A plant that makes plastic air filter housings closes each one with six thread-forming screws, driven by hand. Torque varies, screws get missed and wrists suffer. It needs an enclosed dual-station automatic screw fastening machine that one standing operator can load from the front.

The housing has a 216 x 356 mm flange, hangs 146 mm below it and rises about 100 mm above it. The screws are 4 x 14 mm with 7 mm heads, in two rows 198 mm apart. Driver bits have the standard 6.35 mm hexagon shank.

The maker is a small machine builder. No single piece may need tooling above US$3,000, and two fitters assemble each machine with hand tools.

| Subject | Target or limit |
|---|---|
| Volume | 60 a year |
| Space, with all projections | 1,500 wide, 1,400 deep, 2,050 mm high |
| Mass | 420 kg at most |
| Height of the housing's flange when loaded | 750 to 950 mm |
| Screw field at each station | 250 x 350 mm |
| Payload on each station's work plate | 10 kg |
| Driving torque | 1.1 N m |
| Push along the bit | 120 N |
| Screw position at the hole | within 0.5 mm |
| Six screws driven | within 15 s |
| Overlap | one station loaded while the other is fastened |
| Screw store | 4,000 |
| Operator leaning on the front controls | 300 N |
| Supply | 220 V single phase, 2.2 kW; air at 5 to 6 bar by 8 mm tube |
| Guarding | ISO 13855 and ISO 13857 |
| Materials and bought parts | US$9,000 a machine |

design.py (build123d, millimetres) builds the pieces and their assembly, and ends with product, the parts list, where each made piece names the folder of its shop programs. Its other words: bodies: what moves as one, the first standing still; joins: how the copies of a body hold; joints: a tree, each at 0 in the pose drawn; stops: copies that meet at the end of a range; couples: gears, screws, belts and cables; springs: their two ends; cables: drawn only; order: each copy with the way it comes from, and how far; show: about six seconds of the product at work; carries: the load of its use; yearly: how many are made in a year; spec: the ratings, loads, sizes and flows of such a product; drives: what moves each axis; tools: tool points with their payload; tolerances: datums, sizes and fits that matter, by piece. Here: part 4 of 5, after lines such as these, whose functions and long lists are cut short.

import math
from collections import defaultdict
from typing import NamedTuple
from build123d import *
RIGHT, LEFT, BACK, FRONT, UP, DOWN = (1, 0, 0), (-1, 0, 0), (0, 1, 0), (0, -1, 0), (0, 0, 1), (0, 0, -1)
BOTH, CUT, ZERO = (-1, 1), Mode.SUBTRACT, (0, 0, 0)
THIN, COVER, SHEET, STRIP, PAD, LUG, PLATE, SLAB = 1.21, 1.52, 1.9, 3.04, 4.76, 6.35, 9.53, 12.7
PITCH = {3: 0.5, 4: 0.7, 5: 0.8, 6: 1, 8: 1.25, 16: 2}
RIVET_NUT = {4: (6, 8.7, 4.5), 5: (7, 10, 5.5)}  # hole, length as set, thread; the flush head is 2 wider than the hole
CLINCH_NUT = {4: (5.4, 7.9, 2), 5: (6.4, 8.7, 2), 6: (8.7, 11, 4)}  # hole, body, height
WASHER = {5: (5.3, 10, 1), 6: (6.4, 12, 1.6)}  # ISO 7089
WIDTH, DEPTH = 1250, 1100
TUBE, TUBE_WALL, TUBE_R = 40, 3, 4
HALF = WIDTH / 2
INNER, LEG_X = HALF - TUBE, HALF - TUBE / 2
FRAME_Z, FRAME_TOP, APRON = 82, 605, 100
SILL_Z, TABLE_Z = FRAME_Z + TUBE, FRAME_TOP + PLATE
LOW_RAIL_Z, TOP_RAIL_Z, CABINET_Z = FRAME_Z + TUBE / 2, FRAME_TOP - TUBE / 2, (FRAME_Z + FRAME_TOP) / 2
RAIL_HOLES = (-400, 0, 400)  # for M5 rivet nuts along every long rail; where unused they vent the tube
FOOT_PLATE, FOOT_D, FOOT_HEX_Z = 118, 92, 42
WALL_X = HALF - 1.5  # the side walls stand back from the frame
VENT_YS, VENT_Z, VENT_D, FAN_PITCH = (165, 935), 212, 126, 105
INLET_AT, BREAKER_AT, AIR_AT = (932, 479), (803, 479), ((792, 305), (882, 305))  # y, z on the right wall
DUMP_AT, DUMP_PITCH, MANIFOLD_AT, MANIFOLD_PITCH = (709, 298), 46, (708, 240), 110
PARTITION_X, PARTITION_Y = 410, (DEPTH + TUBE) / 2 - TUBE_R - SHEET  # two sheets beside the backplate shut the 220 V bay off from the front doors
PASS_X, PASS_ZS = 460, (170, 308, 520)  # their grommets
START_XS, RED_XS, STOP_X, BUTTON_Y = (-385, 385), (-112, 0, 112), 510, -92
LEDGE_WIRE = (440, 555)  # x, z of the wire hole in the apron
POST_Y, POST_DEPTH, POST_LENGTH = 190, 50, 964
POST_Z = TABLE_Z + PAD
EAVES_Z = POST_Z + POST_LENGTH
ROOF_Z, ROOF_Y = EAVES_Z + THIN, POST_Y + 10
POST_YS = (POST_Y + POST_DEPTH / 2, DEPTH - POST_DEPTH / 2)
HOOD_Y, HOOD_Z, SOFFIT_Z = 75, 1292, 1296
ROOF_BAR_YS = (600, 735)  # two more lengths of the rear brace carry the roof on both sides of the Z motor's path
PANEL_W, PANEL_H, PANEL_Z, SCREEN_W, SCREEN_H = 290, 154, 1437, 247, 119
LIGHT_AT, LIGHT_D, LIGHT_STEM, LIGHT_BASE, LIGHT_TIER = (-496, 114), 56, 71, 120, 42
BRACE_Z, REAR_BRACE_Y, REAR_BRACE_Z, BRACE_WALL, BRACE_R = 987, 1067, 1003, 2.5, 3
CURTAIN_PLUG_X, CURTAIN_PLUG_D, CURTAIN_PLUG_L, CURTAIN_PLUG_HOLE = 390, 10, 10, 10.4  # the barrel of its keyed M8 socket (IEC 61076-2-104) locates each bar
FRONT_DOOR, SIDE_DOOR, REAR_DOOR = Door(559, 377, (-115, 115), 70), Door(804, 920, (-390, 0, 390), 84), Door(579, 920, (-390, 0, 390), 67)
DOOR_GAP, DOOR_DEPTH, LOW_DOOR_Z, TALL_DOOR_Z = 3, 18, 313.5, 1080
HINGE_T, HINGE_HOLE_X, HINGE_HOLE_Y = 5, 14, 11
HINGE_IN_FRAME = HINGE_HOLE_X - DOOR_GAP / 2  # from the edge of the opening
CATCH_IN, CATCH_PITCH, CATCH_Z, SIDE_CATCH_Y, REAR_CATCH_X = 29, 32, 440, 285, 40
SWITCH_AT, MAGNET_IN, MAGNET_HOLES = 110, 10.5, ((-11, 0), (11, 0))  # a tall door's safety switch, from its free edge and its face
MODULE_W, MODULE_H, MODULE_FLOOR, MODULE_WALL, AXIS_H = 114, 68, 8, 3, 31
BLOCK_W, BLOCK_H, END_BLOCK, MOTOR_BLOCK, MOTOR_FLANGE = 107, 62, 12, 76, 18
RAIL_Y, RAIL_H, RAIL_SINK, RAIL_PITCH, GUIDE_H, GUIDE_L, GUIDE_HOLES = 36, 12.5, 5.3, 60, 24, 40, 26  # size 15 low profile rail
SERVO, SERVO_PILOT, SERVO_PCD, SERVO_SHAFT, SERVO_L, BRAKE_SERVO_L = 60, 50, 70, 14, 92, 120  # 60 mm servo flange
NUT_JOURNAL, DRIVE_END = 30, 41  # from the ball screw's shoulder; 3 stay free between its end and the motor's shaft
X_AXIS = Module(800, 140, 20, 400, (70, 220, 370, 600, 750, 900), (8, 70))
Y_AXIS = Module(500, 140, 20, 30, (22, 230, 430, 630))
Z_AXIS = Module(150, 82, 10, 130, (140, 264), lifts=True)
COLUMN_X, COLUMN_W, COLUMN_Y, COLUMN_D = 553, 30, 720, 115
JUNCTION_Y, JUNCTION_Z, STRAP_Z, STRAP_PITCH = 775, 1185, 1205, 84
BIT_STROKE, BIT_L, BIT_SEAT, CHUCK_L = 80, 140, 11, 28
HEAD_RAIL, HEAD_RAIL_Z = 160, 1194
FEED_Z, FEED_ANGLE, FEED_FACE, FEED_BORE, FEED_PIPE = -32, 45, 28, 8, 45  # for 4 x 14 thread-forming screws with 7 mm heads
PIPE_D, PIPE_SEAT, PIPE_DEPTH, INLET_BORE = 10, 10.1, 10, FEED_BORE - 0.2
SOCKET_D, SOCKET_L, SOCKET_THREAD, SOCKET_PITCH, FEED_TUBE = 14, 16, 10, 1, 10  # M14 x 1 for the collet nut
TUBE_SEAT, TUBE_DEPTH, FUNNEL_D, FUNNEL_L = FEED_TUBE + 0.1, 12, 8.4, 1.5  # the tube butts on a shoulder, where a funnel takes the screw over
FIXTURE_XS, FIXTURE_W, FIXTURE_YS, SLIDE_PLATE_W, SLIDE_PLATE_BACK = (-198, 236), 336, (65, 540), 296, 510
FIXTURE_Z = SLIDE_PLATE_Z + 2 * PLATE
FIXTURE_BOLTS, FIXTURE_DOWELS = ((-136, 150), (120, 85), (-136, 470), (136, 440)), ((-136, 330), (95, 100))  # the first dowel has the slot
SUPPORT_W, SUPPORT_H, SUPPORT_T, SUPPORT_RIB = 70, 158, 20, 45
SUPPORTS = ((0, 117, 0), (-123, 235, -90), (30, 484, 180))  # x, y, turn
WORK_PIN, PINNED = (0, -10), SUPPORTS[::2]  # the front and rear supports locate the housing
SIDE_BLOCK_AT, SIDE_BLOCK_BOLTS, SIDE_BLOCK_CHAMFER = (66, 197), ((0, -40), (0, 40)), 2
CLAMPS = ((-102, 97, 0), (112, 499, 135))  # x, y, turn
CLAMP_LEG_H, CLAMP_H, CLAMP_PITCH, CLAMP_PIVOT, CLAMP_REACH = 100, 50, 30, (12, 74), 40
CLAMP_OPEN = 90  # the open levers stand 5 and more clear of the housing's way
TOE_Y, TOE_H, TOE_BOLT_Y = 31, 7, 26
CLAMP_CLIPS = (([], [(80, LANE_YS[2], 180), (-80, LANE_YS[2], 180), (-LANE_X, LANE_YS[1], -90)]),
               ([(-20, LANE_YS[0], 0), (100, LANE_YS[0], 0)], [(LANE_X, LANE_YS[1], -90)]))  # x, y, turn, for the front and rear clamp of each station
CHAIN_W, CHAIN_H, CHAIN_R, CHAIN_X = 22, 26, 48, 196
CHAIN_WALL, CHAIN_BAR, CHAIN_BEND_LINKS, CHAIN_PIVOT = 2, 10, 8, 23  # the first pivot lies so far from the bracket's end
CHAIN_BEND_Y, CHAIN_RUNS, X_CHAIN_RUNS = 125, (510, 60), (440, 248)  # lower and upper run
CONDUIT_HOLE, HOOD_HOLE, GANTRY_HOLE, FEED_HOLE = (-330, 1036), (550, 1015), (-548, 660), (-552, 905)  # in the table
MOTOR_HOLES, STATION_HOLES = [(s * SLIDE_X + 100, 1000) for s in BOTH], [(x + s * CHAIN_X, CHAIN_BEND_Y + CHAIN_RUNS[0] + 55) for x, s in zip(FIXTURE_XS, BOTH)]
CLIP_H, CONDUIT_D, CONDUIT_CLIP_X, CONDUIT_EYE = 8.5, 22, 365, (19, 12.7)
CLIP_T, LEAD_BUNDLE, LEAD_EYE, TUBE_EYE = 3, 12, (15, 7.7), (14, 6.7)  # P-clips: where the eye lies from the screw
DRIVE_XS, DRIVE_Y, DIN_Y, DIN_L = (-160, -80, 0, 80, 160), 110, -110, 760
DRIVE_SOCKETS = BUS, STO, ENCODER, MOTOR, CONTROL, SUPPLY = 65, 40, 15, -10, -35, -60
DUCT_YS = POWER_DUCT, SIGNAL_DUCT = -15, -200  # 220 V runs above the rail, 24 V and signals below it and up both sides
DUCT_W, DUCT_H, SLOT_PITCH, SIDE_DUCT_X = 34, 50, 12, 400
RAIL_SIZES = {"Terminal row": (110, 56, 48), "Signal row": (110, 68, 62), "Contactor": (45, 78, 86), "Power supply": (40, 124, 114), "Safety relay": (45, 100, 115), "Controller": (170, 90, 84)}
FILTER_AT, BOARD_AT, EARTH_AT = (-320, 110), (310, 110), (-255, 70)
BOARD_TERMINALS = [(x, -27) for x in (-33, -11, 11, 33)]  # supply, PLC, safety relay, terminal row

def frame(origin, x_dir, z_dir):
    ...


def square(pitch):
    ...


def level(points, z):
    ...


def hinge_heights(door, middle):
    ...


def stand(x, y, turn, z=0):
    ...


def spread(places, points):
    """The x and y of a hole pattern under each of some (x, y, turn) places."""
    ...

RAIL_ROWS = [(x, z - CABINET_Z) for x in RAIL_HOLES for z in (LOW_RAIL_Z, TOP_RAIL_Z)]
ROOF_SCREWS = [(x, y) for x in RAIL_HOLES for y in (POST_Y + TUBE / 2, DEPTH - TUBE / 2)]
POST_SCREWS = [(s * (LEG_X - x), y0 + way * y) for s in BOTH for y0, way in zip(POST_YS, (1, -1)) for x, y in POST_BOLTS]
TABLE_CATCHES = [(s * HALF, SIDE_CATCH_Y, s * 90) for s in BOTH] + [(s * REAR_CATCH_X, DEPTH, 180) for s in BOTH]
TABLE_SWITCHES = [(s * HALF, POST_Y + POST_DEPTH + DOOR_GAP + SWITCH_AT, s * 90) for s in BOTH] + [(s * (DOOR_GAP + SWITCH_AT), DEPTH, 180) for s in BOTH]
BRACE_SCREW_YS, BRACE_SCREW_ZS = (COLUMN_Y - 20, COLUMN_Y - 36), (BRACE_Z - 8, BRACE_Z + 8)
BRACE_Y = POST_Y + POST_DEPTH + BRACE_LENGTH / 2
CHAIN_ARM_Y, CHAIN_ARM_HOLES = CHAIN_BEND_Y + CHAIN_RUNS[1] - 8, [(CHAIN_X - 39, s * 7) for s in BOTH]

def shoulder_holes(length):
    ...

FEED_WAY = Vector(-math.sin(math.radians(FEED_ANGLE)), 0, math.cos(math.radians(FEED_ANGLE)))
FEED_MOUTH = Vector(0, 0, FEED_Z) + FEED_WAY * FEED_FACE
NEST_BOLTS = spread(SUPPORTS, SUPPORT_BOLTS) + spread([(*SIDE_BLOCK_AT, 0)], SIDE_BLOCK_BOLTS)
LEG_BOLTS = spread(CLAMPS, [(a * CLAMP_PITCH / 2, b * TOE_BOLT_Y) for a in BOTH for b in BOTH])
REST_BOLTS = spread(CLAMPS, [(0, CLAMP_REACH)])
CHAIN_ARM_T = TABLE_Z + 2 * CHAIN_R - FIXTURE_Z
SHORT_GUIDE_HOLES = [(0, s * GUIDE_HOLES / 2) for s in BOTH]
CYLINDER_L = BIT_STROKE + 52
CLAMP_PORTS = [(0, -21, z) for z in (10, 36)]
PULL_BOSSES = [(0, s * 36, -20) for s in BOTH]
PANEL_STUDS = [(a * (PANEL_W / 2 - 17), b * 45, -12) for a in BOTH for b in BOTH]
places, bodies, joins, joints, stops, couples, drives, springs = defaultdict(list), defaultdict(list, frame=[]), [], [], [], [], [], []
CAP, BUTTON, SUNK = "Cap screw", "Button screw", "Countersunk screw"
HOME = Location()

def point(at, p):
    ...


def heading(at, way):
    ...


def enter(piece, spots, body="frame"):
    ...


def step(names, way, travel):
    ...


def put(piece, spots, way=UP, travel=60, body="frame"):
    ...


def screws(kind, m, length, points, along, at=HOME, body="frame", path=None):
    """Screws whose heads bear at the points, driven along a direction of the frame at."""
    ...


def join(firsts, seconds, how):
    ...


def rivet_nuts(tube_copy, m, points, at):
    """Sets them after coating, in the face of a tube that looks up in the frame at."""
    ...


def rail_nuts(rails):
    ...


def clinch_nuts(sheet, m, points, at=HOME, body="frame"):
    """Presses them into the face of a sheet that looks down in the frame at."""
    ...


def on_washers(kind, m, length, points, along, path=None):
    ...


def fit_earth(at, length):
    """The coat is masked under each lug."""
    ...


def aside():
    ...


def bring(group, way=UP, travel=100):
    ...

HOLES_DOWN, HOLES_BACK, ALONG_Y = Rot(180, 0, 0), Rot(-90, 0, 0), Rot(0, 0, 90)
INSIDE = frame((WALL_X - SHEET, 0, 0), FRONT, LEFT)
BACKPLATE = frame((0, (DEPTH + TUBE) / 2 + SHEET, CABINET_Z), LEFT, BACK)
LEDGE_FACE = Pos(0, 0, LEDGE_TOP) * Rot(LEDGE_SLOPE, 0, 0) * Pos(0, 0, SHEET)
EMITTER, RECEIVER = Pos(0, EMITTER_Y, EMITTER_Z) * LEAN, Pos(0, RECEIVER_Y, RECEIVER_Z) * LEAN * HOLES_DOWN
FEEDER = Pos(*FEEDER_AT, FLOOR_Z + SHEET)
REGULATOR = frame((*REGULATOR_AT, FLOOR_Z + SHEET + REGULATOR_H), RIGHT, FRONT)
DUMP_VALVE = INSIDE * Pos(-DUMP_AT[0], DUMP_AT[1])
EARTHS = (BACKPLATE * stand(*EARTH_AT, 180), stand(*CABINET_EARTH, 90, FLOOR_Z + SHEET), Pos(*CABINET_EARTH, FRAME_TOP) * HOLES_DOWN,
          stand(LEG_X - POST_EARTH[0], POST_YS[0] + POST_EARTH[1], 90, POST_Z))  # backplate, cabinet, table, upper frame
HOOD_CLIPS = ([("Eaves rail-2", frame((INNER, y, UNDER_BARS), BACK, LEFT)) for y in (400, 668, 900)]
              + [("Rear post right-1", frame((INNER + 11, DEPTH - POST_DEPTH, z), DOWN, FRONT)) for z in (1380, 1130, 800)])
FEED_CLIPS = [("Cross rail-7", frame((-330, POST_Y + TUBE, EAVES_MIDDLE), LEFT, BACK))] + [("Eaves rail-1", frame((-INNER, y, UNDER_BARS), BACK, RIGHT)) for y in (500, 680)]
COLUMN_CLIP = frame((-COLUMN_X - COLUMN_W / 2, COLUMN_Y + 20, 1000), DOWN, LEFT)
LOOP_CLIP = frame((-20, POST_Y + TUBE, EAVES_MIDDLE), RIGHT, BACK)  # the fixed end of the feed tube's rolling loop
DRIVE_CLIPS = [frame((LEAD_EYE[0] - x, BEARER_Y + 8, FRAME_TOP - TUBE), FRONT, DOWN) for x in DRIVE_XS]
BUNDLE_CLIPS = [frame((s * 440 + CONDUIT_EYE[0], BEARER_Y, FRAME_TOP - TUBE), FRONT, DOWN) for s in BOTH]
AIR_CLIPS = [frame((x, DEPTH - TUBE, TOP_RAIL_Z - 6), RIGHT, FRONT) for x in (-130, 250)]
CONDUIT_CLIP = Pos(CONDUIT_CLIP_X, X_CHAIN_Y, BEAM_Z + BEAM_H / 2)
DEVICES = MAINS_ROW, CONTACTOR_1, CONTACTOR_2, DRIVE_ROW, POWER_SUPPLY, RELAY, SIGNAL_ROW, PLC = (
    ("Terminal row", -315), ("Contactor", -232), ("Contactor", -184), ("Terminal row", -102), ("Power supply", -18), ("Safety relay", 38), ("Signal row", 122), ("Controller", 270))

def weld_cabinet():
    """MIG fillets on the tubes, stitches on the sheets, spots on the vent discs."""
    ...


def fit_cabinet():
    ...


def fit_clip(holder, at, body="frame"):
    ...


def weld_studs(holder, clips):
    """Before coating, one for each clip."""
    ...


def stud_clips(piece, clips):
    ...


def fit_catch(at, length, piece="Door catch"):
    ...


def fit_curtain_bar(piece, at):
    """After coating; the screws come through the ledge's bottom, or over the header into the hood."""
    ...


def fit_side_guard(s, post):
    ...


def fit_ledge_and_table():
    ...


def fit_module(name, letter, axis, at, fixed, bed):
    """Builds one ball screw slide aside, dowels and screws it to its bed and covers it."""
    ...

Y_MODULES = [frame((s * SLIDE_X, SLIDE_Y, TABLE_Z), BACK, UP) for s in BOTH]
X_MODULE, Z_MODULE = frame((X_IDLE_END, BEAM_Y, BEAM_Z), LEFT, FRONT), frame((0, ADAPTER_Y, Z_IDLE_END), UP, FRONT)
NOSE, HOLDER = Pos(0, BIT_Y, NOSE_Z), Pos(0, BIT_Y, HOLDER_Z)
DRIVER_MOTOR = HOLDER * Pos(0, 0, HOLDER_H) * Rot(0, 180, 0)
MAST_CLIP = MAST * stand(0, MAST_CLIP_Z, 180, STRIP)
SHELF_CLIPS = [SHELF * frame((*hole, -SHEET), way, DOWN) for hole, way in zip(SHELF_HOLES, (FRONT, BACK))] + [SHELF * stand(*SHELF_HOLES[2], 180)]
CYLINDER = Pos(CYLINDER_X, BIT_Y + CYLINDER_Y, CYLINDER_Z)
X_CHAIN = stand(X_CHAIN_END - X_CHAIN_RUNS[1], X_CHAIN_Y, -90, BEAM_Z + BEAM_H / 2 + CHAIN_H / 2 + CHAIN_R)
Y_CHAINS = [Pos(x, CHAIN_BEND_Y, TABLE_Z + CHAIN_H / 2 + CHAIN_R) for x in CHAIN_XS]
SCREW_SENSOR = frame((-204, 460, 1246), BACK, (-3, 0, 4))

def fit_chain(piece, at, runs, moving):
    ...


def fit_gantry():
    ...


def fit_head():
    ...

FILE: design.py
def fit_station(k):
    name, s, at = f"y{k + 1}", BOTH[k], Pos(FIXTURE_XS[k], 0, FIXTURE_Z)
    body = f"{name} carriage"
    plate = put("Slide plate", at * Pos(0, 0, -2 * PLATE), body=body)
    screws(SUNK, 6, 20, level(shoulder_holes(Y_AXIS.carriage), MODULE_H + PLATE), DOWN, Y_MODULES[k] * Pos(Y_AXIS.middle, 0), body)
    join(put("Fixture dowel", [at * Pos(x, y, 0.5 - 2 * PLATE) for x, y in FIXTURE_DOWELS], body=body), plate, "press")
    aside()
    put("Fixture plate", at * Pos(0, 0, -PLATE), body=body)
    for place in sum(CLAMP_CLIPS[k], []):
        fit_clip(f"Fixture plate-{k + 1}", at * stand(*place), body)
    supports = put("Support", [at * stand(*place) for place in SUPPORTS], body=body)
    supports = supports + put("Side block", at * Pos(*SIDE_BLOCK_AT), travel=170, body=body)
    put("Locating pin", [at * Pos(x, y, SUPPORT_H) for x, y in spread(PINNED, [WORK_PIN])], body=body)
    screws(SUNK, 6, 25, level(NEST_BOLTS, -PLATE), UP, at, body)
    put("Clamp leg", [at * stand(*place) * Pos(a * CLAMP_PITCH / 2, 0) for place in CLAMPS for a in BOTH], travel=170, body=body)
    screws(CAP, 4, 16, level(LEG_BOLTS, TOE_H), DOWN, at, body)
    supports = supports + put("Clamp rest", [at * Pos(x, y) for x, y in REST_BOLTS], travel=170, body=body)
    screws(SUNK, 5, 20, level(REST_BOLTS, -PLATE), UP, at, body)
    bring(f"fixture {k + 1}")
    screws(CAP, 6, 18, level(FIXTURE_BOLTS, 0), DOWN, at, body)
    put("Chain arm", at * stand(s * CHAIN_X, CHAIN_ARM_Y, 90 - 90 * s), body=body)
    screws(CAP, 5, 16, [(s * x, CHAIN_ARM_Y + y, CHAIN_ARM_T) for x, y in CHAIN_ARM_HOLES], DOWN, at, body)
    fit_chain("Y chain", Y_CHAINS[k], CHAIN_RUNS, body)
    case = put("Housing case", at, travel=170, body=body)
    join(case, supports, "rests")
    cover = put("Housing cover", at, body=body)
    join(cover, case, "rests")  # a tongue round its rim locates it
    for end, place in zip(("front", "rear"), CLAMPS):
        clamp, lever = at * stand(*place, CLAMP_LEG_H), f"{end} clamp {k + 1}"
        unit = step(enter("Clamp cylinder", clamp, body) + enter("Clamp lever", clamp, lever), UP, 60)
        screws(CAP, 5, 60, level(square(CLAMP_PITCH), CLAMP_H), DOWN, clamp, body)
        put("Flow control", [clamp * frame(p, (-1, 0, -1), FRONT) for p in CLAMP_PORTS], heading(clamp, FRONT), 20, body)
        joints.append({"name": lever, "type": "hinge", "on": body, "moves": lever, "at": point(clamp, (0, *CLAMP_PIVOT)), "axis": heading(clamp, RIGHT), "range": [0, CLAMP_OPEN]})
        stops.append({"joint": lever, "at": 0, "between": unit[1:] + cover})  # with no housing in place it closes 3 degrees further
        drives.append({"joint": lever, "by": unit, "rated": 4.4, "peak": 5.3, "speed": 180})  # bore 25 on an 18 mm arm, at 5 and 6 bar


def fit_enclosure():
    eaves = EAVES_Z - TUBE / 2
    aside()
    brow = put("Cross rail", Pos(0, POST_Y + TUBE / 2, eaves))
    fronts, rears, rails, braces = [], [], [], []
    for s, hand in zip(BOTH, ("left", "right")):
        front = put("Front post", stand(s * LEG_X, POST_YS[0], 90 - 90 * s, POST_Z + POST_LENGTH / 2), (s, 0, 0))
        rail = put("Eaves rail", Pos(s * LEG_X, sum(POST_YS) / 2, eaves) * ALONG_Y, BACK)
        rear = put(f"Rear post {hand}", Pos(s * LEG_X, POST_YS[1], POST_Z + POST_LENGTH / 2), BACK)
        join(rail, front + rear, "weld")
        braces.append(Pos(s * (INNER + 10), BRACE_Y, BRACE_Z) * Rot(0, 90 - 90 * s, 0))
        join(put("Side brace", braces[-1], (s, 0, 0)), front, "weld")
        for post, y, way in zip(front + rear, POST_YS, (1, -1)):
            turned_over = s * way > 0
            join(put("Post foot", frame((s * LEG_X, y, POST_Z if turned_over else TABLE_Z), (-s, 0, 0), DOWN if turned_over else UP), DOWN), [post], "weld")
        fronts, rears, rails = fronts + front, rears + rear, rails + rail
    join(put("Rear brace", [Pos(0, y, EAVES_Z - 10) * HOLES_BACK for y in ROOF_BAR_YS]), rails, "weld")
    header = put("Cross rail", Pos(0, POST_Y + TUBE / 2, HOOD_Z + TUBE / 2) * HOLES_BACK, FRONT)
    join(brow + header, fronts, "weld")
    lintel = put("Cross rail", Pos(0, DEPTH - TUBE / 2, eaves), BACK)
    join(lintel + put("Rear brace", Pos(0, REAR_BRACE_Y, REAR_BRACE_Z), BACK), rears, "weld")
    soffit, top = put("Hood soffit", Pos(0, POST_Y, SOFFIT_Z), FRONT), put("Hood top", Pos(0, POST_Y, EAVES_Z))
    join(soffit, header, "weld")
    join(top, brow, "weld")
    join(put("Light pad", Pos(*LIGHT_AT, EAVES_Z - STRIP), FRONT, 130), top, "weld")
    trough = put("Curtain trough", RECEIVER, FRONT)
    join(trough, soffit, "weld")  # stitches
    join(put("Hood front", Pos(0, POST_Y, HOOD_Z), FRONT, 130), soffit + top + trough, "weld")
    weld_studs(brow, [LOOP_CLIP])
    rail_nuts(brow + header + lintel)
    stud_clips("Tube clip", [LOOP_CLIP])
    for k, brace in enumerate(braces, 1):
        rivet_nuts([f"Side brace-{k}"], 5, [(y - BRACE_Y, 0, 10) for y in BRACE_SCREW_YS], brace * frame(ZERO, BACK, LEFT))
    for tube_copy, clip in HOOD_CLIPS + FEED_CLIPS:
        fit_clip(tube_copy, clip)
    fit_curtain_bar("Light curtain receiver", RECEIVER)
    lamp = frame((0, POST_Y + TUBE, HOOD_Z + TUBE / 2), LEFT, BACK)
    put("Work lamp", lamp, BACK)
    screws(BUTTON, 5, 12, [(x, 0, 2) for x in RAIL_HOLES], DOWN, lamp)
    panel = frame((0, HOOD_Y, PANEL_Z), RIGHT, FRONT)
    joins.append([*step(enter("Touch panel", panel) + enter("Touch screen", panel), FRONT, 60), "glue"])
    put("Panel clamp", [panel, panel * Rot(0, 0, 180)], BACK)
    screws(BUTTON, 4, 10, [(x, y, z - 2) for x, y, z in PANEL_STUDS], UP, panel)
    light = Pos(*LIGHT_AT, ROOF_Z)
    tiers = [enter(piece, light * Pos(0, 0, LIGHT_BASE + k * LIGHT_TIER))[0] for k, piece in enumerate(("Green tier", "Yellow tier", "Red tier", "Stack light cap"))]
    step(enter("Stack light base", light) + tiers, UP, 60)
    put("Panel nut", light * Pos(0, 0, -THIN - STRIP - 5), DOWN)
    fit_earth(EARTHS[3], 6)
    bring("upper frame", UP, 1000)
    for s in BOTH:
        on_washers(CAP, 6, 14, [(x, y, POST_Z) for x, y in POST_SCREWS if s * (y - DEPTH / 2) > 0], DOWN, path=[[0, 0, 40], [0, s * 400, 0]])
    for s in BOTH:
        put("Brace angle", Pos(s * INNER, COLUMN_Y, BRACE_Z) * Rot(0, 90 - 90 * s, 0), FRONT)
        on_washers(BUTTON, 5, 16, [(s * (INNER - STRIP), y, BRACE_Z) for y in BRACE_SCREW_YS], (s, 0, 0))
        on_washers(CAP, 5, 12, [(s * COLUMN_X, COLUMN_Y - STRIP, z) for z in BRACE_SCREW_ZS], BACK)
    for s, post in zip(BOTH, fronts):
        fit_side_guard(s, post)
    for place in TABLE_CATCHES:
        fit_catch(stand(*place, TABLE_Z), 12)
    for place in TABLE_SWITCHES:
        fit_catch(stand(*place, TABLE_Z), 12, "Door switch")
    put("Roof", Pos(0, ROOF_Y, EAVES_Z), travel=300)
    screws(BUTTON, 5, 12, level(ROOF_SCREWS, ROOF_Z), DOWN)
    back = frame((0, DEPTH, CABINET_Z), LEFT, BACK)
    put("Rear cover", back, BACK)
    screws(BUTTON, 5, 12, level(RAIL_ROWS, THIN), DOWN, back)

def hang_door(piece, name, door, post, at):
    out, inward, pull = heading(at, UP), heading(at, DOWN), at * Pos(door.width - door.pull, 0)
    in_post = [(-DOOR_GAP - HINGE_IN_FRAME, y) for y in hinge_heights(door, 0)]
    rivet_nuts([post], 5, in_post, at)
    aside()
    pan = put(piece, at, body=name)
    if len(door.hinges) > 2:
        join(put("Door stiffener", at * Pos(door.width / 2, 0, -THIN), inward, body=name), pan, "weld")  # plug welds
    clinch_nuts(pan, 5, [(HINGE_IN_FRAME, y, -THIN) for y in hinge_heights(door, 0)], at, name)
    if door is not FRONT_DOOR:
        rising = heading(at, BACK)[2]
        magnet = at * frame((door.width - SWITCH_AT, rising * (THIN - door.height / 2), -MAGNET_IN), RIGHT, (0, rising, 0))
        put("Door magnet", magnet, body=name)
        screws(BUTTON, 4, 8, level(MAGNET_HOLES, -THIN), UP, magnet, name)
    put("Door pull", pull, out, body=name)
    put("Pull clamp", [pull * Pos(0, y) for _, y, _ in PULL_BOSSES], inward, body=name)
    screws(BUTTON, 4, 8, [(x, y, z - 2) for x, y, z in PULL_BOSSES], UP, pull, name)
    for y in door.hinges:
        hinge = at * Pos(-DOOR_GAP / 2, y)
        step(enter("Hinge frame leaf", hinge) + enter("Hinge door leaf", hinge, name), out, 30)
    screws(SUNK, 5, 10, [(HINGE_IN_FRAME, y, HINGE_T) for y in hinge_heights(door, 0)], DOWN, at, name)
    bring(name, out)
    screws(SUNK, 5, 16, level(in_post, HINGE_T), DOWN, at)
    # A hand swings the door; shut, it is held by the magnet of its catch, which no join names
    joints.append({"name": name, "type": "hinge", "on": "frame", "moves": name, "at": point(at, (-DOOR_GAP / 2, 0, HINGE_T)), "axis": heading(at, FRONT), "range": [0, 180]})


weld_cabinet()
fit_cabinet()
fit_ledge_and_table()
for station in (0, 1):
    fit_module(f"y{station + 1}", "Y", Y_AXIS, Y_MODULES[station], "frame", "Table-1")
    fit_station(station)
fit_gantry()
fit_head()
fit_enclosure()
for side, hand in zip(BOTH, ("left", "right")):
    hang_door("Front door", f"front door {hand}", FRONT_DOOR, f"Front leg {hand}-1", frame((side * (INNER - DOOR_GAP), 0, LOW_DOOR_Z), (-side, 0, 0), FRONT))
    hang_door("Side door", f"side door {hand}", SIDE_DOOR, f"Rear post {hand}-1", frame((side * HALF, DEPTH - POST_DEPTH - DOOR_GAP, TALL_DOOR_Z), FRONT, (side, 0, 0)))
    hang_door("Rear door", f"rear door {hand}", REAR_DOOR, f"Rear post {hand}-1", frame((side * (INNER - DOOR_GAP), DEPTH, TALL_DOOR_Z), (-side, 0, 0), BACK))

# ---------------------------------------------------------------- cables, tubes and chains

cables = []
POWER, SIGNAL, AIR = "black rubber", "dark grey rubber", "#cfd6dc plastic"
EARTH, PLUS, SAFETY = "green plastic", "red plastic", "yellow plastic"


def on(body, *points, at=HOME):
    """Points of a cable on one body; a point's fourth item is the way that the cable runs there."""
    return [(body, Vector(point(at, p[:3])), Vector(heading(at, p[3])) if len(p) > 3 else None) for p in points]


def fixed(*points, at=HOME):
    return on("frame", *points, at=at)


def lay(d, finish, *stretches):
    route, through = sum(stretches, []), []
    for k, (body, p, way) in enumerate(route):
        if way is None:
            legs = [b[1] - a[1] for a, b in zip(route[max(k - 1, 0):k + 1], route[max(k - 1, 0) + 1:k + 2])]
            way = legs[0].normalized() + legs[-1].normalized()
        through.append([body, [round(v, 1) for v in p], [round(v, 3) for v in way.normalized()]])
    cables.append({"d": d, "finish": finish, "through": through})


def back(stretch):
    return [(body, p, None if way is None else -way) for body, p, way in stretch[::-1]]


def down(hole, dx=0, dy=0):
    """Through a grommet into the cabinet."""
    return fixed(*[(hole[0] + dx, hole[1] + dy, z, DOWN) for z in (TABLE_Z + 3, FRAME_TOP - 20)])


def in_clips(clips, n=None, body="frame", count=3):
    """Through cable clips, alone or as one of three or four leads."""
    r = {3: 3.2, 4: 3.7}[count]
    y, z = (0, 0) if n is None else (r * math.sin(n * math.tau / count), r * math.cos(n * math.tau / count))
    return [p for at in clips for p in on(body, *[(x, y, CLIP_H + z, RIGHT) for x in (-14, 14)], at=at)]


def to_earth(k):
    return fixed((0, 40, 14, (0, -1, -1)), (0, 18, 3, FRONT), at=EARTHS[k])


def lay_lower_run(at, runs, moving):
    """The walls of a chain's lower run, whose length changes with the travel, as strands without links"""
    x, z = CHAIN_W / 2 - CHAIN_WALL, CHAIN_H / 2 - CHAIN_WALL
    for a, b in [(s * x, z * k / 3) for s in BOTH for k in range(-3, 4)] + [(x * k / 5, z) for k in (-3, -1, 1, 3)]:
        lay(2 * CHAIN_WALL, "black plastic", on(moving, (a, 0, b - CHAIN_R, BACK), at=at), fixed((a, runs[0] - CHAIN_PIVOT, b - CHAIN_R, BACK), at=at))


def in_chain(at, runs, moving, across, high):
    """From the moving end of a chain round its bend to the fixed end."""
    r = CHAIN_R + high
    return (on(moving, (across, runs[1], r, FRONT), (across, 0, r, FRONT), (across, -r, 0, DOWN), (across, 0, -r, BACK), at=at)
            + fixed((across, runs[0], -r, BACK), at=at))


def in_eye(at, eye, dy=0, dz=0):
    """The two ends of a P-clip's eye."""
    return [(*point(at, (x, eye[0] + dy, eye[1] + dz)), heading(at, RIGHT)) for x in (-9, 9)]


def through_partition(s, hole, dx=0, dz=0):
    """From the front bay into the rear one."""
    return fixed(*[(s * PASS_X + dx, PARTITION_Y + y, PASS_ZS[hole] + dz, BACK) for y in (-12, 14)])


class Terminal(NamedTuple):
    duct: float
    x: float  # of the slot by which the lead leaves that duct
    wall: int  # 1 upward, -1 downward
    tail: list  # from the slot to the device


taken = defaultdict(int)


def next_place(way):
    """Each lead lies in a place of its own in a duct or bundle."""
    taken[way] += 1
    return taken[way] - 1


def lane(duct):
    n = next_place(duct)
    return 4 * (n % 5 - 2), 41 - 4.5 * (n // 5)


def slot(x):
    return SLOT_PITCH * round(x / SLOT_PITCH)


def terminal(device, dx, duct, z):
    x, s = device[1] + dx, 1 if duct == POWER_DUCT else -1
    return Terminal(duct, slot(x), -s, fixed((x, DIN_Y + s * RAIL_SIZES[device[0]][1] / 2, z, (0, -s, 0)), at=BACKPLATE))


def to_row(row, k):
    """A 220 V row: three blocks for each lead, bridged live to live, neutral to neutral and earth to earth."""
    return terminal(row, 16.5 * k - 47, POWER_DUCT, 22)


def to_signal_row(k):
    """Two double-level blocks for each lead: 0 to 3 are bridged as 24 V, 4 to 9 lie in series as the two channels of the stop circuit."""
    return terminal(SIGNAL_ROW, 11 * k - 49.5, SIGNAL_DUCT, 28)


def to_plc(k):
    return terminal(PLC, 14 * (k % 11) - 75, SIGNAL_DUCT, 28 + 22 * (k // 11))


def to_relay(k):
    return terminal(RELAY, 11 * (k % 4) - 16.5, SIGNAL_DUCT, 28 + 22 * (k // 4))


def to_socket(k, socket):
    return fixed((DRIVE_XS[k], DRIVE_Y + socket, 159, DOWN), at=BACKPLATE)


def to_drive(k, socket):
    """Motor and encoder cables hang in a clip over their drive, away from the ducts."""
    x, dx = DRIVE_XS[k], 2.8 if socket == MOTOR else -3
    return fixed(*in_eye(DRIVE_CLIPS[k], LEAD_EYE, dx)) + fixed((x + dx, DRIVE_Y + 70, 194, FRONT), (x + dx, DRIVE_Y + socket + 30, 194, FRONT), at=BACKPLATE) + to_socket(k, socket)


def out_of_duct(end, start_x, dy, z):
    """Along a duct, through a slot and on to a terminal."""
    way = math.copysign(1, end.x - start_x)
    turn = end.x - way * min(12, abs(end.x - start_x) / 3)
    return fixed((turn, end.duct + dy, z, (way, 0, 0)), *[(end.x, end.duct + end.wall * y, z, (0, end.wall, 0)) for y in (13, 20)], at=BACKPLATE) + end.tail


def link(d, finish, start, end):
    """A lead between two devices on the backplate."""
    place = lane(start.duct)
    lay(d, finish, back(out_of_duct(start, end.x, *place)), out_of_duct(end, start.x, *place))


def by_side_duct(s, height, end, wall=1):
    """Into the left or right side duct by its outer wall (or inner, -1), down to the lower duct and on to a terminal."""
    (dy, z), x, y, inward = lane(SIGNAL_DUCT), -s * SIDE_DUCT_X, slot(height - CABINET_Z), (s * wall, 0, 0)
    return fixed(*[(x - s * wall * out, y, z, inward) for out in (24, 13)], (x + dy, y - 12, z, FRONT), (x + dy, SIGNAL_DUCT + 20, z, FRONT),
                 (x + s * 22, SIGNAL_DUCT + dy, z, (s, 0, 0)), at=BACKPLATE) + out_of_duct(end, x, dy, z)


def by_bundle(s, end):
    """From the rear of the table through the clip under the bearer into a side duct."""
    turn = next_place(("bundle", s)) * math.tau / 7
    return fixed(*in_eye(BUNDLE_CLIPS[s > 0], CONDUIT_EYE, 6.5 * math.cos(turn), 6.5 * math.sin(turn)), (s * 452, 660, 545, FRONT)) + by_side_duct(s, 535, end)


def from_front(s, hole, dx, dz, end):
    return through_partition(s, hole, dx, dz) + by_side_duct(s, PASS_ZS[hole] + (28, -24, -24)[hole], end)


def to_valve(k, y):
    return fixed(*[(-MANIFOLD_AT[0] - 40 + 20 * k, MANIFOLD_AT[1] + y, z, DOWN) for z in (80, 50)], at=INSIDE)


def from_drive_to_drive(d, finish, socket):
    for k, x in enumerate(DRIVE_XS[:-1]):
        lay(d, finish, back(to_socket(k, socket + 5)), fixed((x + 40, DRIVE_Y + socket, 182, RIGHT), at=BACKPLATE), to_socket(k + 1, socket - 5))


def wire_mains():
    def to_filter(s, z):
        return fixed((FILTER_AT[0] + 14, FILTER_AT[1] + s * 44, z, (0, -s, 0)), at=BACKPLATE)

    def up_to_drive(k, socket, dx=0):
        x = DRIVE_XS[k] + dx
        return Terminal(POWER_DUCT, slot(x), 1, fixed((x, 20, 70, UP), (x, 20, 160, UP), (x, DRIVE_Y + socket - 16, 180, BACK), at=BACKPLATE) + to_socket(k, socket))
    lay(8, POWER, fixed((WALL_X + 48, *INLET_AT, RIGHT), (HALF + 70, 915, 400, (0, -1, -4)), (HALF + 45, 760, 230), (HALF + 28, 540, 85), (HALF - 60, 440, 6), (HALF - 250, 440, 4, LEFT)))
    lay(7, POWER, fixed((WALL_X - 26, *INLET_AT, LEFT), (510, 870, 485, FRONT), (WALL_X - 62, BREAKER_AT[0], BREAKER_AT[1] + 12, RIGHT)))
    lay(7, POWER, fixed((WALL_X - 62, BREAKER_AT[0], BREAKER_AT[1] - 12, LEFT), (330, 680, 525), (306, 620, 535, FRONT)), to_filter(1, 25))
    link(6, POWER, Terminal(POWER_DUCT, slot(FILTER_AT[0] + 14), 1, to_filter(-1, 25)), to_row(MAINS_ROW, 0))
    link(5, POWER, to_row(MAINS_ROW, 1), terminal(POWER_SUPPLY, 0, POWER_DUCT, 40))
    link(5, POWER, to_row(MAINS_ROW, 2), up_to_drive(0, CONTROL - 5, -32))
    from_drive_to_drive(5, POWER, CONTROL)
    link(6, POWER, to_row(MAINS_ROW, 3), terminal(CONTACTOR_1, 0, POWER_DUCT, 40))
    lay(5, POWER, back(terminal(CONTACTOR_1, 0, SIGNAL_DUCT, 58).tail), fixed(((CONTACTOR_1[1] + CONTACTOR_2[1]) / 2, DIN_Y - 62, 58, RIGHT), at=BACKPLATE), terminal(CONTACTOR_2, 0, SIGNAL_DUCT, 58).tail)
    link(6, POWER, terminal(CONTACTOR_2, 0, POWER_DUCT, 40), to_row(DRIVE_ROW, 0))
    for k in range(5):
        link(5, POWER, to_row(DRIVE_ROW, 1 + k), up_to_drive(k, SUPPLY))
    # The earth blocks of both rows clamp on the rail; each lug's wire has a clamp of its own.
    link(3, EARTH, terminal(MAINS_ROW, 25, POWER_DUCT, 22), Terminal(POWER_DUCT, slot(EARTH_AT[0]), 1, to_earth(0)))
    over_table = fixed((450, 660, 500, UP)) + back(down(STATION_HOLES[1], 4, 11)) + fixed((490, 640, TABLE_Z + 8, FRONT), (500, 260, TABLE_Z + 4, FRONT))
    for k, (height, way) in enumerate(((200, fixed((445, 680, 130), (385, 860, 100, BACK))), (500, fixed((445, 680, 520), (440, 840, 545, BACK))), (440, over_table)), 1):
        lay(3, EARTH, back(by_side_duct(1, height, terminal(MAINS_ROW, 16.5 * k - 25, SIGNAL_DUCT, 22))), way, to_earth(k))


def wire_low_voltage():
    wall = WALL_X - SHEET

    def over_the_duct(device, dx, k, socket, past):
        """From the top of a device square across the 220 V duct, and past the drive's side to a socket."""
        x, y = DRIVE_XS[k] + past, DRIVE_Y + socket
        return back(terminal(device, dx, POWER_DUCT, 60).tail) + fixed((x, 0, 90, (0, 1, 1)), (x, y - 30, 170, BACK), (x - past / 2, y - 8, 182), at=BACKPLATE) + to_socket(k, socket)
    for k, end in enumerate((terminal(POWER_SUPPLY, 0, SIGNAL_DUCT, 40), to_plc(10), to_relay(3), to_signal_row(0))):
        x, y = (a + b for a, b in zip(BOARD_AT, BOARD_TERMINALS[k]))
        lay(4, PLUS, fixed((x, y, 8, UP), (x + 4, y - 16, 38, FRONT), at=BACKPLATE), by_side_duct(-1, CABINET_Z + SLOT_PITCH * (1 + k), end, -1))
    lay(4, SIGNAL, over_the_duct(PLC, -70, 4, BUS + 5, 36))
    from_drive_to_drive(4, SIGNAL, BUS)
    for k, y in enumerate(VENT_YS):
        for pole, colour in zip(BOTH, (PLUS, "black plastic")):
            start, end = fixed((wall - 12, y + 59.5 * (1 - 2 * k), VENT_Z + 3 * pole, (0, 1 - 2 * k, 0))), to_signal_row(1 + k + pole / 4)
            lay(2, colour, start, fixed((520, 800, 140), (450, 660, 160)) + by_side_duct(1, 200, end) if k else from_front(1, 0, 3 * pole, -6, end))
    for s, end in zip(BOTH, (to_signal_row(3), to_plc(9))):  # the feeder's supply and signals
        lay(5, SIGNAL, fixed((-50, 175, 70 + 5 * s, BACK), at=FEEDER), from_front(-1, 0, 0, 4 * s, end))
    lay(6, SIGNAL, back(to_valve(2, -52)), by_side_duct(1, 212, to_plc(12)))
    lay(3, SIGNAL, fixed((19, 80, 68, RIGHT), (70, 20, 20, DOWN), at=REGULATOR), from_front(1, 0, 0, 5, to_plc(6)))  # pressure switch

    # What the safety relay reads, and what it cuts
    link(4, SAFETY, to_signal_row(9), to_relay(2))
    link(3, SIGNAL, to_relay(7), to_plc(11))
    for k, contactor in enumerate((CONTACTOR_1, CONTACTOR_2)):
        link(4, SAFETY, to_relay(k), terminal(contactor, 12, SIGNAL_DUCT, 28))
    lay(4, SAFETY, over_the_duct(RELAY, -14, 2, STO, 34))
    from_drive_to_drive(4, SAFETY, STO)
    lay(3, SAFETY, over_the_duct(RELAY, 10, 3, MOTOR - 6, -34))  # the brake's 24 V
    lay(3, SAFETY, fixed((0, 95, 40, UP), at=DUMP_VALVE), by_side_duct(1, 380, to_relay(4)))
    lay(3, SAFETY, back(to_valve(3, -52)), by_side_duct(1, 224, to_relay(5)))  # the valves' common 24 V


def pipe_air():
    wall, (y, z) = WALL_X - SHEET, MANIFOLD_AT
    lay(8, AIR, fixed((WALL_X + 16, *AIR_AT[1], RIGHT), (HALF + 48, 845, 285, (0, -2, -1)), (HALF + 30, 620, 180), (HALF + 22, 510, 85), (HALF - 60, 410, 6), (HALF - 250, 410, 4, LEFT)))
    lay(8, AIR, fixed((WALL_X - 18, *AIR_AT[1], LEFT), (470, 760, 310, FRONT)), back(through_partition(1, 1, -5, 5)), fixed((-75, 80, -20, UP), (-26, 80, 36, RIGHT), at=REGULATOR))
    lay(8, AIR, fixed((26, 80, 36, RIGHT), (100, 78, -40, DOWN), at=REGULATOR), through_partition(1, 1, 5, 5), fixed((22, 45, 26, LEFT), at=DUMP_VALVE))
    lay(8, AIR, fixed((-22, 45, 26, LEFT), at=DUMP_VALVE), fixed((575, 840, 305, DOWN), (wall - 14, y + 62, z + 16, FRONT)))
    lay(8, AIR, fixed((wall - 14, y + 62, z - 14, BACK), (560, 815, 260, UP), (WALL_X - 18, *AIR_AT[0], RIGHT)))  # exhaust
    for k, s, port in zip((3, 4), BOTH, ((90, 147, 250, LEFT), (35, 147, 215, LEFT))):  # escapement and blast
        lay(4, AIR, back(to_valve(k, 15)), back(through_partition(1, 1, 4 * s, -7)), fixed((300, 470, 300 + 6 * k, LEFT)), fixed(port, at=FEEDER))


def from_hood(k):
    """The hood's four leads follow the right eaves rail and the rear post."""
    clips, (dx, dy) = [at for _, at in HOOD_CLIPS], ((-7, 0), (0, 0), (7, 0), (0, -7))[k]
    return (fixed((556 + dx, 280, 1520 + dy)) + in_clips(clips[:3], k, count=4) + fixed((570 + dx / 2, 1000 + dy, 1500)) + in_clips(clips[3:], k, count=4)
            + down(HOOD_HOLE, dx, dy) + fixed((500, 930, 535)))


def wire_controls():
    apron = [(LEDGE_WIRE[0], y, LEDGE_WIRE[1], BACK) for y in (-12, TUBE + 20)]
    xs = sorted(START_XS + RED_XS)
    for a, b in zip(xs, xs[1:]):
        lay(3, SIGNAL, fixed((a + 3, BUTTON_Y, -34, DOWN), (a + 25, BUTTON_Y, -54, RIGHT), (b - 25, BUTTON_Y, -54, RIGHT), (b - 3, BUTTON_Y, -34, UP), at=LEDGE_FACE))
    for s, x, depth, end in ((-1, xs[-1] + 3, -34, to_plc(0)), (1, STOP_X, -42, to_signal_row(4))):
        lay(4, SIGNAL, fixed((x, BUTTON_Y, depth, DOWN), (x - s * 18, BUTTON_Y + 16, -62), at=LEDGE_FACE), fixed(*apron, at=Pos(4 * s, 0, 0)), from_front(1, 2, 4 * s, 0, end))
    starts = ([(0, HOOD_Y + 34, PANEL_Z, BACK), (150, 160, 1480, RIGHT)], [(*LIGHT_AT, ROOF_Z - 14, DOWN), (LIGHT_AT[0] + 60, 150, 1525, RIGHT)], [(390, POST_Y + TUBE + 10, HOOD_Z + 8, RIGHT)])
    for k, (start, corner) in enumerate(zip(starts, ((480, 160, 1505, RIGHT), (480, 150, 1515, RIGHT), (530, 255, 1400, UP)))):
        lay(5, SIGNAL, fixed(*start, corner), from_hood(k), by_bundle(1, to_plc(1 + k)))
    for k, (place, hole) in enumerate(zip(TABLE_SWITCHES, (*STATION_HOLES, *MOTOR_HOLES))):
        s, end = BOTH[k % 2], to_signal_row(5 + k)
        start = fixed((0, CATCH_IN + 7, 12, BACK), (0, CATCH_IN + 12, 12, BACK), at=stand(*place, TABLE_Z))
        past = fixed((150, 1048, TABLE_Z + 8, RIGHT), (285, 1048, TABLE_Z + 12, RIGHT)) if k == 3 else []
        under = down(hole, 9 * s, -5) + fixed((s * 450, 650, 520)) + by_side_duct(s, 488, end) if k < 2 else down(hole, 8, 9) + by_bundle(s, end)
        lay(4, SIGNAL, start, past, under)


def sensor_leads(axis, at, body):
    """Chains the three sensors of a module and leads their cable to its motor end."""
    y = -MODULE_W / 2 - 7
    for a, b in zip(axis.sensors, axis.sensors[1:]):
        lay(2, POWER, on(body, (a + 6, y + 4, 12, RIGHT), (b - 6, y + 4, 12, RIGHT), at=at))
    return on(body, (axis.sensors[-1] + 6, y + 3, 12, RIGHT), (axis.block + 20, y, 12, RIGHT), at=at)


def motor_socket(axis, at, body, socket):
    length = BRAKE_SERVO_L if axis.lifts else SERVO_L
    return on(body, (axis.block + MOTOR_BLOCK + length - (42 if socket == MOTOR else 12), -42, AXIS_H, FRONT), at=at)


def wire_station(k):
    s, at, hole, body, plate = BOTH[k], Y_MODULES[k], MOTOR_HOLES[k], f"y{k + 1} carriage", Pos(FIXTURE_XS[k], 0, FIXTURE_Z)
    for d, finish, socket, dy in ((6, POWER, MOTOR, -2), (5, SIGNAL, ENCODER, 7)):
        lay(d, finish, motor_socket(Y_AXIS, at, "frame", socket), down(hole, -4, dy), to_drive(1 - k, socket))
    lay(3, POWER, sensor_leads(Y_AXIS, at, "frame"), fixed((hole[0] - 6, hole[1] - 35, TABLE_Z + 22)), down(hole, 4, -9), by_bundle(s, to_plc(4 + k)))
    lay_lower_run(Y_CHAINS[k], CHAIN_RUNS, body)
    clamps = [plate * stand(*place, CLAMP_LEG_H) for place in CLAMPS]
    x, exit_hole = s * CHAIN_X, STATION_HOLES[k]
    outlets = [[(-10, y - 8.5, z - 10, (-1, 0, -1)), (-28 - 6 * n, y - 4, -40, DOWN)] for n, (_, y, z) in enumerate(CLAMP_PORTS)]
    for n, outlet in enumerate(outlets + [[(-21, -6, 12, (-1, 0, -2)), (-30, -12, -40, DOWN)]]):  # two tubes and the lead of the reed switches
        high, across = 4 + 5 * n, 5 * (n - 1)
        front, rear = (in_clips([plate * stand(*place) for place in clips], n, body) for clips in CLAMP_CLIPS[k])
        if s < 0:
            front = on(body, (-160, 120, 14 + high), (-166, 180, 20 + high, BACK), (x + 15 + across / 2, 201 - across / 2, 22 + 2 * n, LEFT), at=plate)
        else:
            front = (on(body, (-134, 118, 8 + high, BACK), (-102, 150, 4 + high, RIGHT), at=plate) + front
                     + on(body, (138 - across, 190, 12, BACK), (168, 220 + across, 17, RIGHT), at=plate))
        for tier, (clamp, way) in enumerate(zip(clamps, (front, rear))):
            to_manifold = fixed(*([(-400, 880, 330), (300, 900, 290 + across, RIGHT)] if s < 0 else [(440, 720, 400, DOWN)]), at=Pos(0, 5 * tier, 0)) + to_valve(k, 15 - 20 * n + 5 * tier)
            lay(*((4, AIR) if n < 2 else (3, POWER)), on(body, *outlet, at=clamp), way, in_chain(Y_CHAINS[k], CHAIN_RUNS, body, across, 3 * BOTH[tier]),
                fixed((exit_hole[0] + across, exit_hole[1] - 18, TABLE_Z + 20, BACK)), down(exit_hole, across, 6 - 6 * tier),
                to_manifold if n < 2 else fixed((s * 450, 655, 510)) + by_side_duct(s, 464, to_plc(13 + 2 * k + tier)))


def from_carriage(n):
    """From the X carriage through the chain and the conduit into the cabinet; seven leads lie side by side."""
    a, b = (6 * math.sin(n * math.pi / 3), 6 * math.cos(n * math.pi / 3)) if n < 6 else (0, 0)
    return in_chain(X_CHAIN, X_CHAIN_RUNS, "x carriage", a, b) + fixed(*CONDUIT[:-1]) + down(CONDUIT_HOLE, a, b)


CONDUIT = [*[(*point(CONDUIT_CLIP, (x, *CONDUIT_EYE)), RIGHT) for x in (-15, 15)], (450, 890, 1445, BACK), (300, 1010, 1450, LEFT),
           (145, 1036, 1370, DOWN), (125, 1040, 1198), (80, 1040, 1085), (4, 1040, 980), (-90, 1042, 895), (-260, 1040, 770), (*CONDUIT_HOLE, TABLE_Z + 3, DOWN)]

def wire_gantry():
    head, rider, x = "z carriage", "x carriage", -COLUMN_X - COLUMN_W / 2

    def down_column(n):
        return in_clips([COLUMN_CLIP], n) + fixed((x - 14 - 7 * n, 712, 780), (x - 4 * n, 672, 675)) + down(GANTRY_HOLE, 7 - 7 * n)
    for n, (d, finish, socket) in enumerate(((6, POWER, MOTOR), (5, SIGNAL, ENCODER))):
        lay(d, finish, motor_socket(X_AXIS, X_MODULE, "frame", socket), fixed((-552 - 28 * n, 722, 1450, FRONT), (-562 - 22 * n, 698, 1400, DOWN), (x - 8 - 8 * n, 730, 1230, DOWN)), down_column(n),
            fixed((-480, 780, 510 - 8 * n), (-240, 880, 540 - 8 * n, RIGHT)), to_drive(4, socket))
    lay(3, POWER, sensor_leads(X_AXIS, X_MODULE, "frame"), fixed((-560, 792, 1436, LEFT), (x - 14, 792, 1400, DOWN), (x - 14, 792, JUNCTION_Z + 90, DOWN)))
    lay(5, POWER, fixed((x - 20, 760, JUNCTION_Z - 90, DOWN)), down_column(2), by_side_duct(-1, 440, to_plc(8)))
    lay_lower_run(X_CHAIN, X_CHAIN_RUNS, rider)
    lay(22, "black plastic", fixed(*CONDUIT))

    def to_chain(n):
        return on(rider, (150 + 3 * n, 740, 1526 + 2 * n, BACK))

    def from_shelf(clip, n, dy, dz=0):
        """Through a clip under the lead bracket, and round the Z motor."""
        eye = on(rider, *in_eye(SHELF_CLIPS[clip], LEAD_EYE, dy, dz))
        return (eye if clip else back(eye)) + on(rider, (60, 612 - 6 * n, 1502, RIGHT), (110 + 4 * n, 660, 1515, BACK))
    for n, (d, finish, socket) in enumerate(((6, POWER, MOTOR), (5, SIGNAL, ENCODER))):
        lay(d, finish, motor_socket(Z_AXIS, Z_MODULE, rider, socket), to_chain(n), from_carriage(n), to_drive(3, socket))
        z, dy = (42 if socket == MOTOR else 12) - SERVO_L, 2.9 * BOTH[n]
        # 440 lie between the two clips, which Z and the bit stroke draw 340 apart
        lay(d, finish, on("driver", (9, 36, z, RIGHT), (29, 40 - 3 * n, z - 20, DOWN), at=DRIVER_MOTOR), on("driver", *in_eye(MAST_CLIP, LEAD_EYE, dy)),
            on(head, (-29, 440, 1385 - dy, FRONT), (-28, 350 - dy, 1440, UP)), on(rider, (-27, 430, 1508 + dy, BACK)), from_shelf(0, n, 0, -dy), to_chain(2 + n), from_carriage(2 + n), to_drive(2, socket))
    for n, z in enumerate((6, CYLINDER_L - 6)):  # with a loop for all of Z
        lay(4, AIR, on(head, (18.5, 0, z + 14, UP), (40 - 12 * n, -30, 150 + 20 * n, (0, -1, 1)), at=CYLINDER), on(head, (60 + 5 * n, 410, 1455, UP)), on(rider, (30 + 5 * n, 480, 1508, BACK)),
            from_shelf(1, 2 + n, 2.5 * BOTH[n], 2), to_chain(4 + n), from_carriage(4 + n), fixed((-260, 1045, 530, RIGHT)), in_clips(AIR_CLIPS, n), fixed((440, 900, 330 + 6 * n)), to_valve(2, 15 - 20 * n))
    tee = on(rider, (135, 700, 1530, BACK))
    lay(3, POWER, sensor_leads(Z_AXIS, Z_MODULE, rider), on(rider, (84, 675, 1470, UP)), tee, to_chain(6), from_carriage(6), by_bundle(-1, to_plc(7)))
    lay(3, POWER, on(head, (-16, 0, 10, UP), at=SCREW_SENSOR), on(head, (-217, 460, 1340, UP), (-200, 400, 1440)), on(rider, (-150, 410, 1500), (0, 490, 1495, RIGHT)), from_shelf(1, 4, -2, -2.5), tee)
    lay(16, POWER, on(head, (-219, 467, 1308), (-218, 469, 1326)))  # tape that binds the sensor's lead to the feed tube
    lay(2, POWER, on(head, (0, 12, 36, UP), (0, 12, BIT_STROKE + 16, UP), at=CYLINDER))
    lay(3, POWER, on(head, (0, 12, BIT_STROKE + 36, UP), (0, -20, 165, FRONT), at=CYLINDER), on(head, (54, 410, 1455, UP)), on(rider, (29, 480, 1512, BACK)), from_shelf(1, 5, 2, -2.5), tee)
    # The feed tube bows freely from the nose to its clip on the X carriage: 780 long, with the slack for all of Z in a forward bow under the roof.
    # From there to the frame it lies in a level loop, 830 long, which rolls with X like a chain; its bend rides on the carriage
    clip, anchor = on(rider, *in_eye(SHELF_CLIPS[2], TUBE_EYE)), fixed(*in_eye(LOOP_CLIP, TUBE_EYE))
    (_, y0, z0), (_, y1, z1), bend = clip[0][1], anchor[0][1], X_AXIS.stroke / 4 + 10
    lay(FEED_TUBE, AIR, on(head, *[(*(FEED_MOUTH + FEED_WAY * (FEED_PIPE - PIPE_DEPTH + along)), FEED_WAY) for along in (-TUBE_DEPTH, 20)], at=NOSE), on(head, (-138, 515, 1166)),
        on(head, (0, 0, -14, UP), (0, 0, 14, UP), at=SCREW_SENSOR), on(head, (-217, 470, 1340, UP), (-205, 410, 1450)), on(rider, (-160, 410, 1520)), back(clip),
        on(rider, (bend, y0, z0, RIGHT), (bend + (y0 - y1) / 2, (y0 + y1) / 2, z0, FRONT), (bend, y1 + 8, z0, LEFT)), back(anchor), in_clips([at for _, at in FEED_CLIPS]),
        fixed((*FEED_HOLE, 1330, DOWN)), down(FEED_HOLE), fixed((-500, 760, 345)), back(through_partition(-1, 1, 8)), fixed((-20, 185, 220, FRONT), at=FEEDER))


def wire_curtain():
    plug, (x, z) = (CURTAIN_PLUG_X, 0, -CURTAIN_PLUG_L, DOWN), LEDGE_WIRE
    lay(4, SAFETY, fixed(plug, at=EMITTER), fixed((CURTAIN_PLUG_X + 22, -34, z, RIGHT), *[(x, y, z + 5, BACK) for y in (-8, TUBE + 20)]), from_front(1, 2, 0, 6, to_relay(6)))
    lay(4, SAFETY, fixed(plug, at=RECEIVER), fixed((480, 170, 1490, (1, 1, 0))), from_hood(3), by_bundle(1, to_relay(8)))


wire_mains()
wire_low_voltage()
pipe_air()
wire_controls()
wire_station(0)
wire_station(1)
wire_gantry()
wire_curtain()

# ---------------------------------------------------------------- the list of pieces

pieces = {}
WHITE, ORANGE, BRIGHT = "#e4eae0 paint", "#dc4a1e paint", "aluminium"
STEEL, STEEL_SHEET, ALLOY = "mild steel S235", "steel DC01", "aluminium 6061-T6"


def made(material, finish, *names):
    pieces.update({name: {"folder": name.lower().replace(" ", "_"), "material": material, "finish": finish} for name in names})


def bought(what, *parts):
    """Each part: name, material, finish, grams, and its threads if it has any."""
    for name, material, finish, grams, *threads in parts:
        pieces[name] = {"bought": what, "material": material, "finish": finish, "grams": grams} | ({"threads": threads[0]} if threads else {})


def thread(points, along, d, length, male=False, pitch=None):
    return [{"male": male, "d": d, "pitch": pitch or PITCH[d], "from": list(p), "to": list(Vector(p) + Vector(along) * length)} for p in points]


made(STEEL, WHITE, "Front leg left", "Front leg right", "Rear leg", "Cross rail", "Side rail", "Apron rail", "Centre post", "Foot plate", "Ledge back",
     "Post foot", "Front post", "Rear post left", "Rear post right", "Eaves rail", "Side brace", "Rear brace")
made(STEEL_SHEET, WHITE, "Front floor", "Rear floor", "Side wall left", "Side wall right", "Rear cover", "Ledge skirt", "Ledge top", "Ledge bottom",
     "Hood front", "Hood top", "Light pad", "Hood soffit", "Roof", "Vent disc", "Partition", "Regulator stand")
made(STEEL_SHEET, ORANGE, "Front door", "Side door", "Rear door", "Door stiffener")
made(STEEL_SHEET, "zinc steel", "Brace angle", "Junction strap", "X chain bracket", "Lead bracket", "Lead mast")
made("galvanised steel DX51D", "zinc steel", "Backplate")
made("FR4", "green plastic", "Interface board")
made(ALLOY, "#3a3a42 anodised aluminium", "Table")
made("aluminium 6063-T6", BRIGHT, "X base", "Y base", "Z base")
made("aluminium 5052-H32", BRIGHT, "X cover", "Y cover", "Z cover", "End cap")
made(ALLOY, BRIGHT, "End block", "Motor block", "Long carriage", "Short carriage", "Column left", "Column right", "Column foot", "Column gusset", "Beam",
     "Adapter plate", "Head plate", "Driver holder", "Cylinder block", "Push lug", "Nose holder", "Slide plate", "Fixture plate", "Clamp leg", "Clamp rest", "Chain arm")
made("stainless steel 303", "stainless steel", "Bearing retainer", "Bearing spacer", "Spindle spacer", "Push rod", "Feed pipe")
made("alloy steel 42CrMo4", "bright steel", "Spindle", "Jaw")
made("alloy steel 42CrMo4", "nickel", "Nose")
made("spring steel", "bright steel", "Jaw spring")
made("acetal (POM)", "#e8e4b4 plastic", "Support", "Side block")
made(STEEL_SHEET, WHITE, "Curtain trough")
made("PC", "clear", "Side guard")

STANDARDS = {CAP: "ISO4762", BUTTON: "ISO7380", SUNK: "ISO10642"}
pieces.update({name: {"bought": name.replace(kind, standard)} for name in sorted(places) for kind, standard in STANDARDS.items() if name.startswith(kind)})
pieces.update({name: {"bought": what} for name, what in {
    "Set screw": "ISO4026 M4x4", "Foot nut": "ISO4032 M16", "Gantry nut": "ISO7040 M8", "Fan nut": "ISO10511 M4", "Clip nut": "ISO10511 M4",
    "Carriage dowel": "ISO2338 5x16", "Fixture dowel": "ISO2338 8x18", "Jaw pin": "ISO2338 3x20", "Seat dowel": "ISO2338 6x16", "Head dowel": "ISO2338 4x12",
    "Board standoff": "STANDOFF M3x8", "Fan stud": "STUD M4x12",
    **{f"Clinch nut M{m}": f"CLINCH M{m}" for m in CLINCH_NUT}, **{f"Washer M{m}": f"ISO7089 M{m}" for m in WASHER}}.items()})
for m, (_, length, threaded) in RIVET_NUT.items():
    bought(f"blind rivet nut M{m}, countersunk head, sheet 1.5-4, steel", (f"Rivet nut M{m}", "zinc steel", "zinc steel", {4: 1, 5: 1.4}[m], thread([(0, 0, threaded - length)], DOWN, m, threaded)))

ROLLING, GROUND, BLACK, GREY = "bearing steel", "ground steel", "black plastic", "grey plastic"
bought("deep groove ball bearing 6000, 10 x 26 x 8, sealed, clearance C3", ("Ball bearing inner", ROLLING, GROUND, 6), ("Ball bearing outer", ROLLING, GROUND, 13))
bought("angular contact ball bearing 7001, 12 x 28 x 8, sealed, matched pair", ("Angular bearing inner", ROLLING, GROUND, 7), ("Angular bearing outer", ROLLING, GROUND, 14))
bought("profile rail and carriage 15, low profile, cut to length",
       *[(f"{letter} rail", ROLLING, GROUND, round(1.25 * length)) for letter, length in (("X", X_AXIS.rail), ("Y", Y_AXIS.rail), ("Z", Z_AXIS.rail), ("Head", HEAD_RAIL))],
       ("Guide block", ROLLING, GROUND, 90, thread(level(SHORT_GUIDE_HOLES, GUIDE_H), DOWN, 4, 6.5)),
       ("Head guide block", ROLLING, GROUND, 150, thread(level(square(GUIDE_HOLES), GUIDE_H), DOWN, 4, 6.5)))
JOURNAL = thread([(0, 0, NUT_JOURNAL)], DOWN, 12, 12, True, 1)
bought("ball screw and nut 16 x 20, C7, ends machined", ("X ball screw", ROLLING, "bright steel", 1430, JOURNAL), ("Y ball screw", ROLLING, "bright steel", 1000, JOURNAL), ("Ball nut", ROLLING, GROUND, 200))
bought("ball screw and nut 16 x 10, C7, ends machined", ("Z ball screw", ROLLING, "bright steel", 410, JOURNAL), ("Z ball nut", ROLLING, GROUND, 200))
bought("AC servo motor 220 V 400 W, 1.27 N m, 3000 rpm, 2.8 A, 60 mm flange, 17-bit encoder", ("Servo motor", "aluminium", "black paint", 850), ("Servo rotor", "steel", "bright steel", 320))
bought("AC servo motor 220 V 400 W, 1.27 N m, 3000 rpm, 2.8 A, 60 mm flange, 17-bit encoder, with 24 V spring brake",
       ("Brake servo motor", "aluminium", "black paint", 1200), ("Brake servo rotor", "steel", "bright steel", 340))
bought("ball screw bearing lock nut RN12, M12x1, 19 square, with set screw and brass pad", ("Bearing nut", "steel", "blackened steel", 15, thread([ZERO], UP, 12, 8, pitch=1)))
bought("double disc coupling 30 x 30 with clamp hubs, bores 10 and 14, 4 N m", ("Coupling", "aluminium", BRIGHT, 48))
bought("urethane bumper 16 x 10, 90 Shore A, M4 stud", ("Short bumper", "polyurethane on steel", BLACK, 2, thread([ZERO], DOWN, 4, 8, True)))
bought("urethane bumper 16 x 20, 90 Shore A, M4 stud", ("Long bumper", "polyurethane on steel", BLACK, 3, thread([ZERO], DOWN, 4, 8, True)))
bought("inductive proximity sensor 24 V 10 mA, top sensing, factor 1: 3 mm on aluminium", ("Axis sensor", "PBT", BLACK, 8))
bought("shaft circlip DIN 471 10 x 1, groove 9.6 x 1.1", ("Circlip", "spring steel", "blackened steel", 0.4))
pieces["Circlip"]["flexible"] = True
bought("power bit PH2 x 140, 6.35 mm hexagon shank with groove", ("Bit", "tool steel, hardened", "bright steel", 28))
bought("sintered bronze bush 6 x 10 x 16, oil-filled", ("Guide bush", "sintered bronze", "bronze", 5))
bought("collet nut M14x1 for a 10 mm feed tube", ("Collet nut", "nickel brass", "nickel", 12, thread([ZERO], DOWN, SOCKET_D, 7, pitch=SOCKET_PITCH)))
bought("round air cylinder 16 x 80, with two reed switches, 121 N at 6 bar",
       ("Bit cylinder", "stainless steel 304 and aluminium", "dark grey paint", 85, thread([ZERO], UP, 16, 17, True, 1.5) + thread([(10, 0, -6), (10, 0, 6 - CYLINDER_L)], LEFT, 5, 5)),
       ("Bit piston", "stainless steel", "chrome", 40, thread([(0, 0, 22)], UP, 6, 16, True)))
bought("one-way flow control elbow M5, 4 mm tube", ("Flow control", "nickel brass and PBT", BLACK, 7, thread([ZERO], DOWN, 5, 4, True)))
bought("lever clamp air cylinder, bore 25, opens 90 degrees, with reed switches", ("Clamp cylinder", "aluminium", BRIGHT, 240, thread(CLAMP_PORTS, BACK, 5, 5)), ("Clamp lever", "steel", "nickel", 60))
bought("tapered locating pin 8 x 9, M5 x 10 stud, hexagon socket", ("Locating pin", "stainless steel", "stainless steel", 4, thread([ZERO], DOWN, 5, 10, True)))
bought("cable chain 22 x 26, bend radius 48, cut to length (X 42 links, Y 36), with end brackets and tie combs",
       ("X chain", "PA6", BLACK, 210), ("Y chain", "PA6", BLACK, 180), ("Chain end", "PA6", BLACK, 5))
bought("inductive ring sensor 24 V 10 mA, for a 10 mm feed tube", ("Screw sensor", "PBT", "#e0502a plastic", 25))
bought("levelling foot M16 x 68, steel base 92, 800 kg", ("Levelling foot", "zinc steel", "grey steel", 620, thread([(0, 0, FOOT_HEX_Z)], UP, 16, 68, True)))
bought("die-cast butt hinge 38 x 46, 180 degrees", ("Hinge frame leaf", "zinc", "grey steel", 28), ("Hinge door leaf", "zinc", "grey steel", 24))
bought("recessed door pull 46 x 100", ("Door pull", "zinc", "stainless steel", 110, thread(PULL_BOSSES, UP, 4, 7.2)))
bought("rear clamp bracket of the recessed door pull", ("Pull clamp", "zinc steel", "zinc steel", 30))
bought("magnetic door catch, 50 N", ("Door catch", "PA6", BLACK, 22))
bought("coded magnetic safety switch, two channels, 24 V 0.25 A, 8 mm range", ("Door switch", "PBT", BLACK, 30))
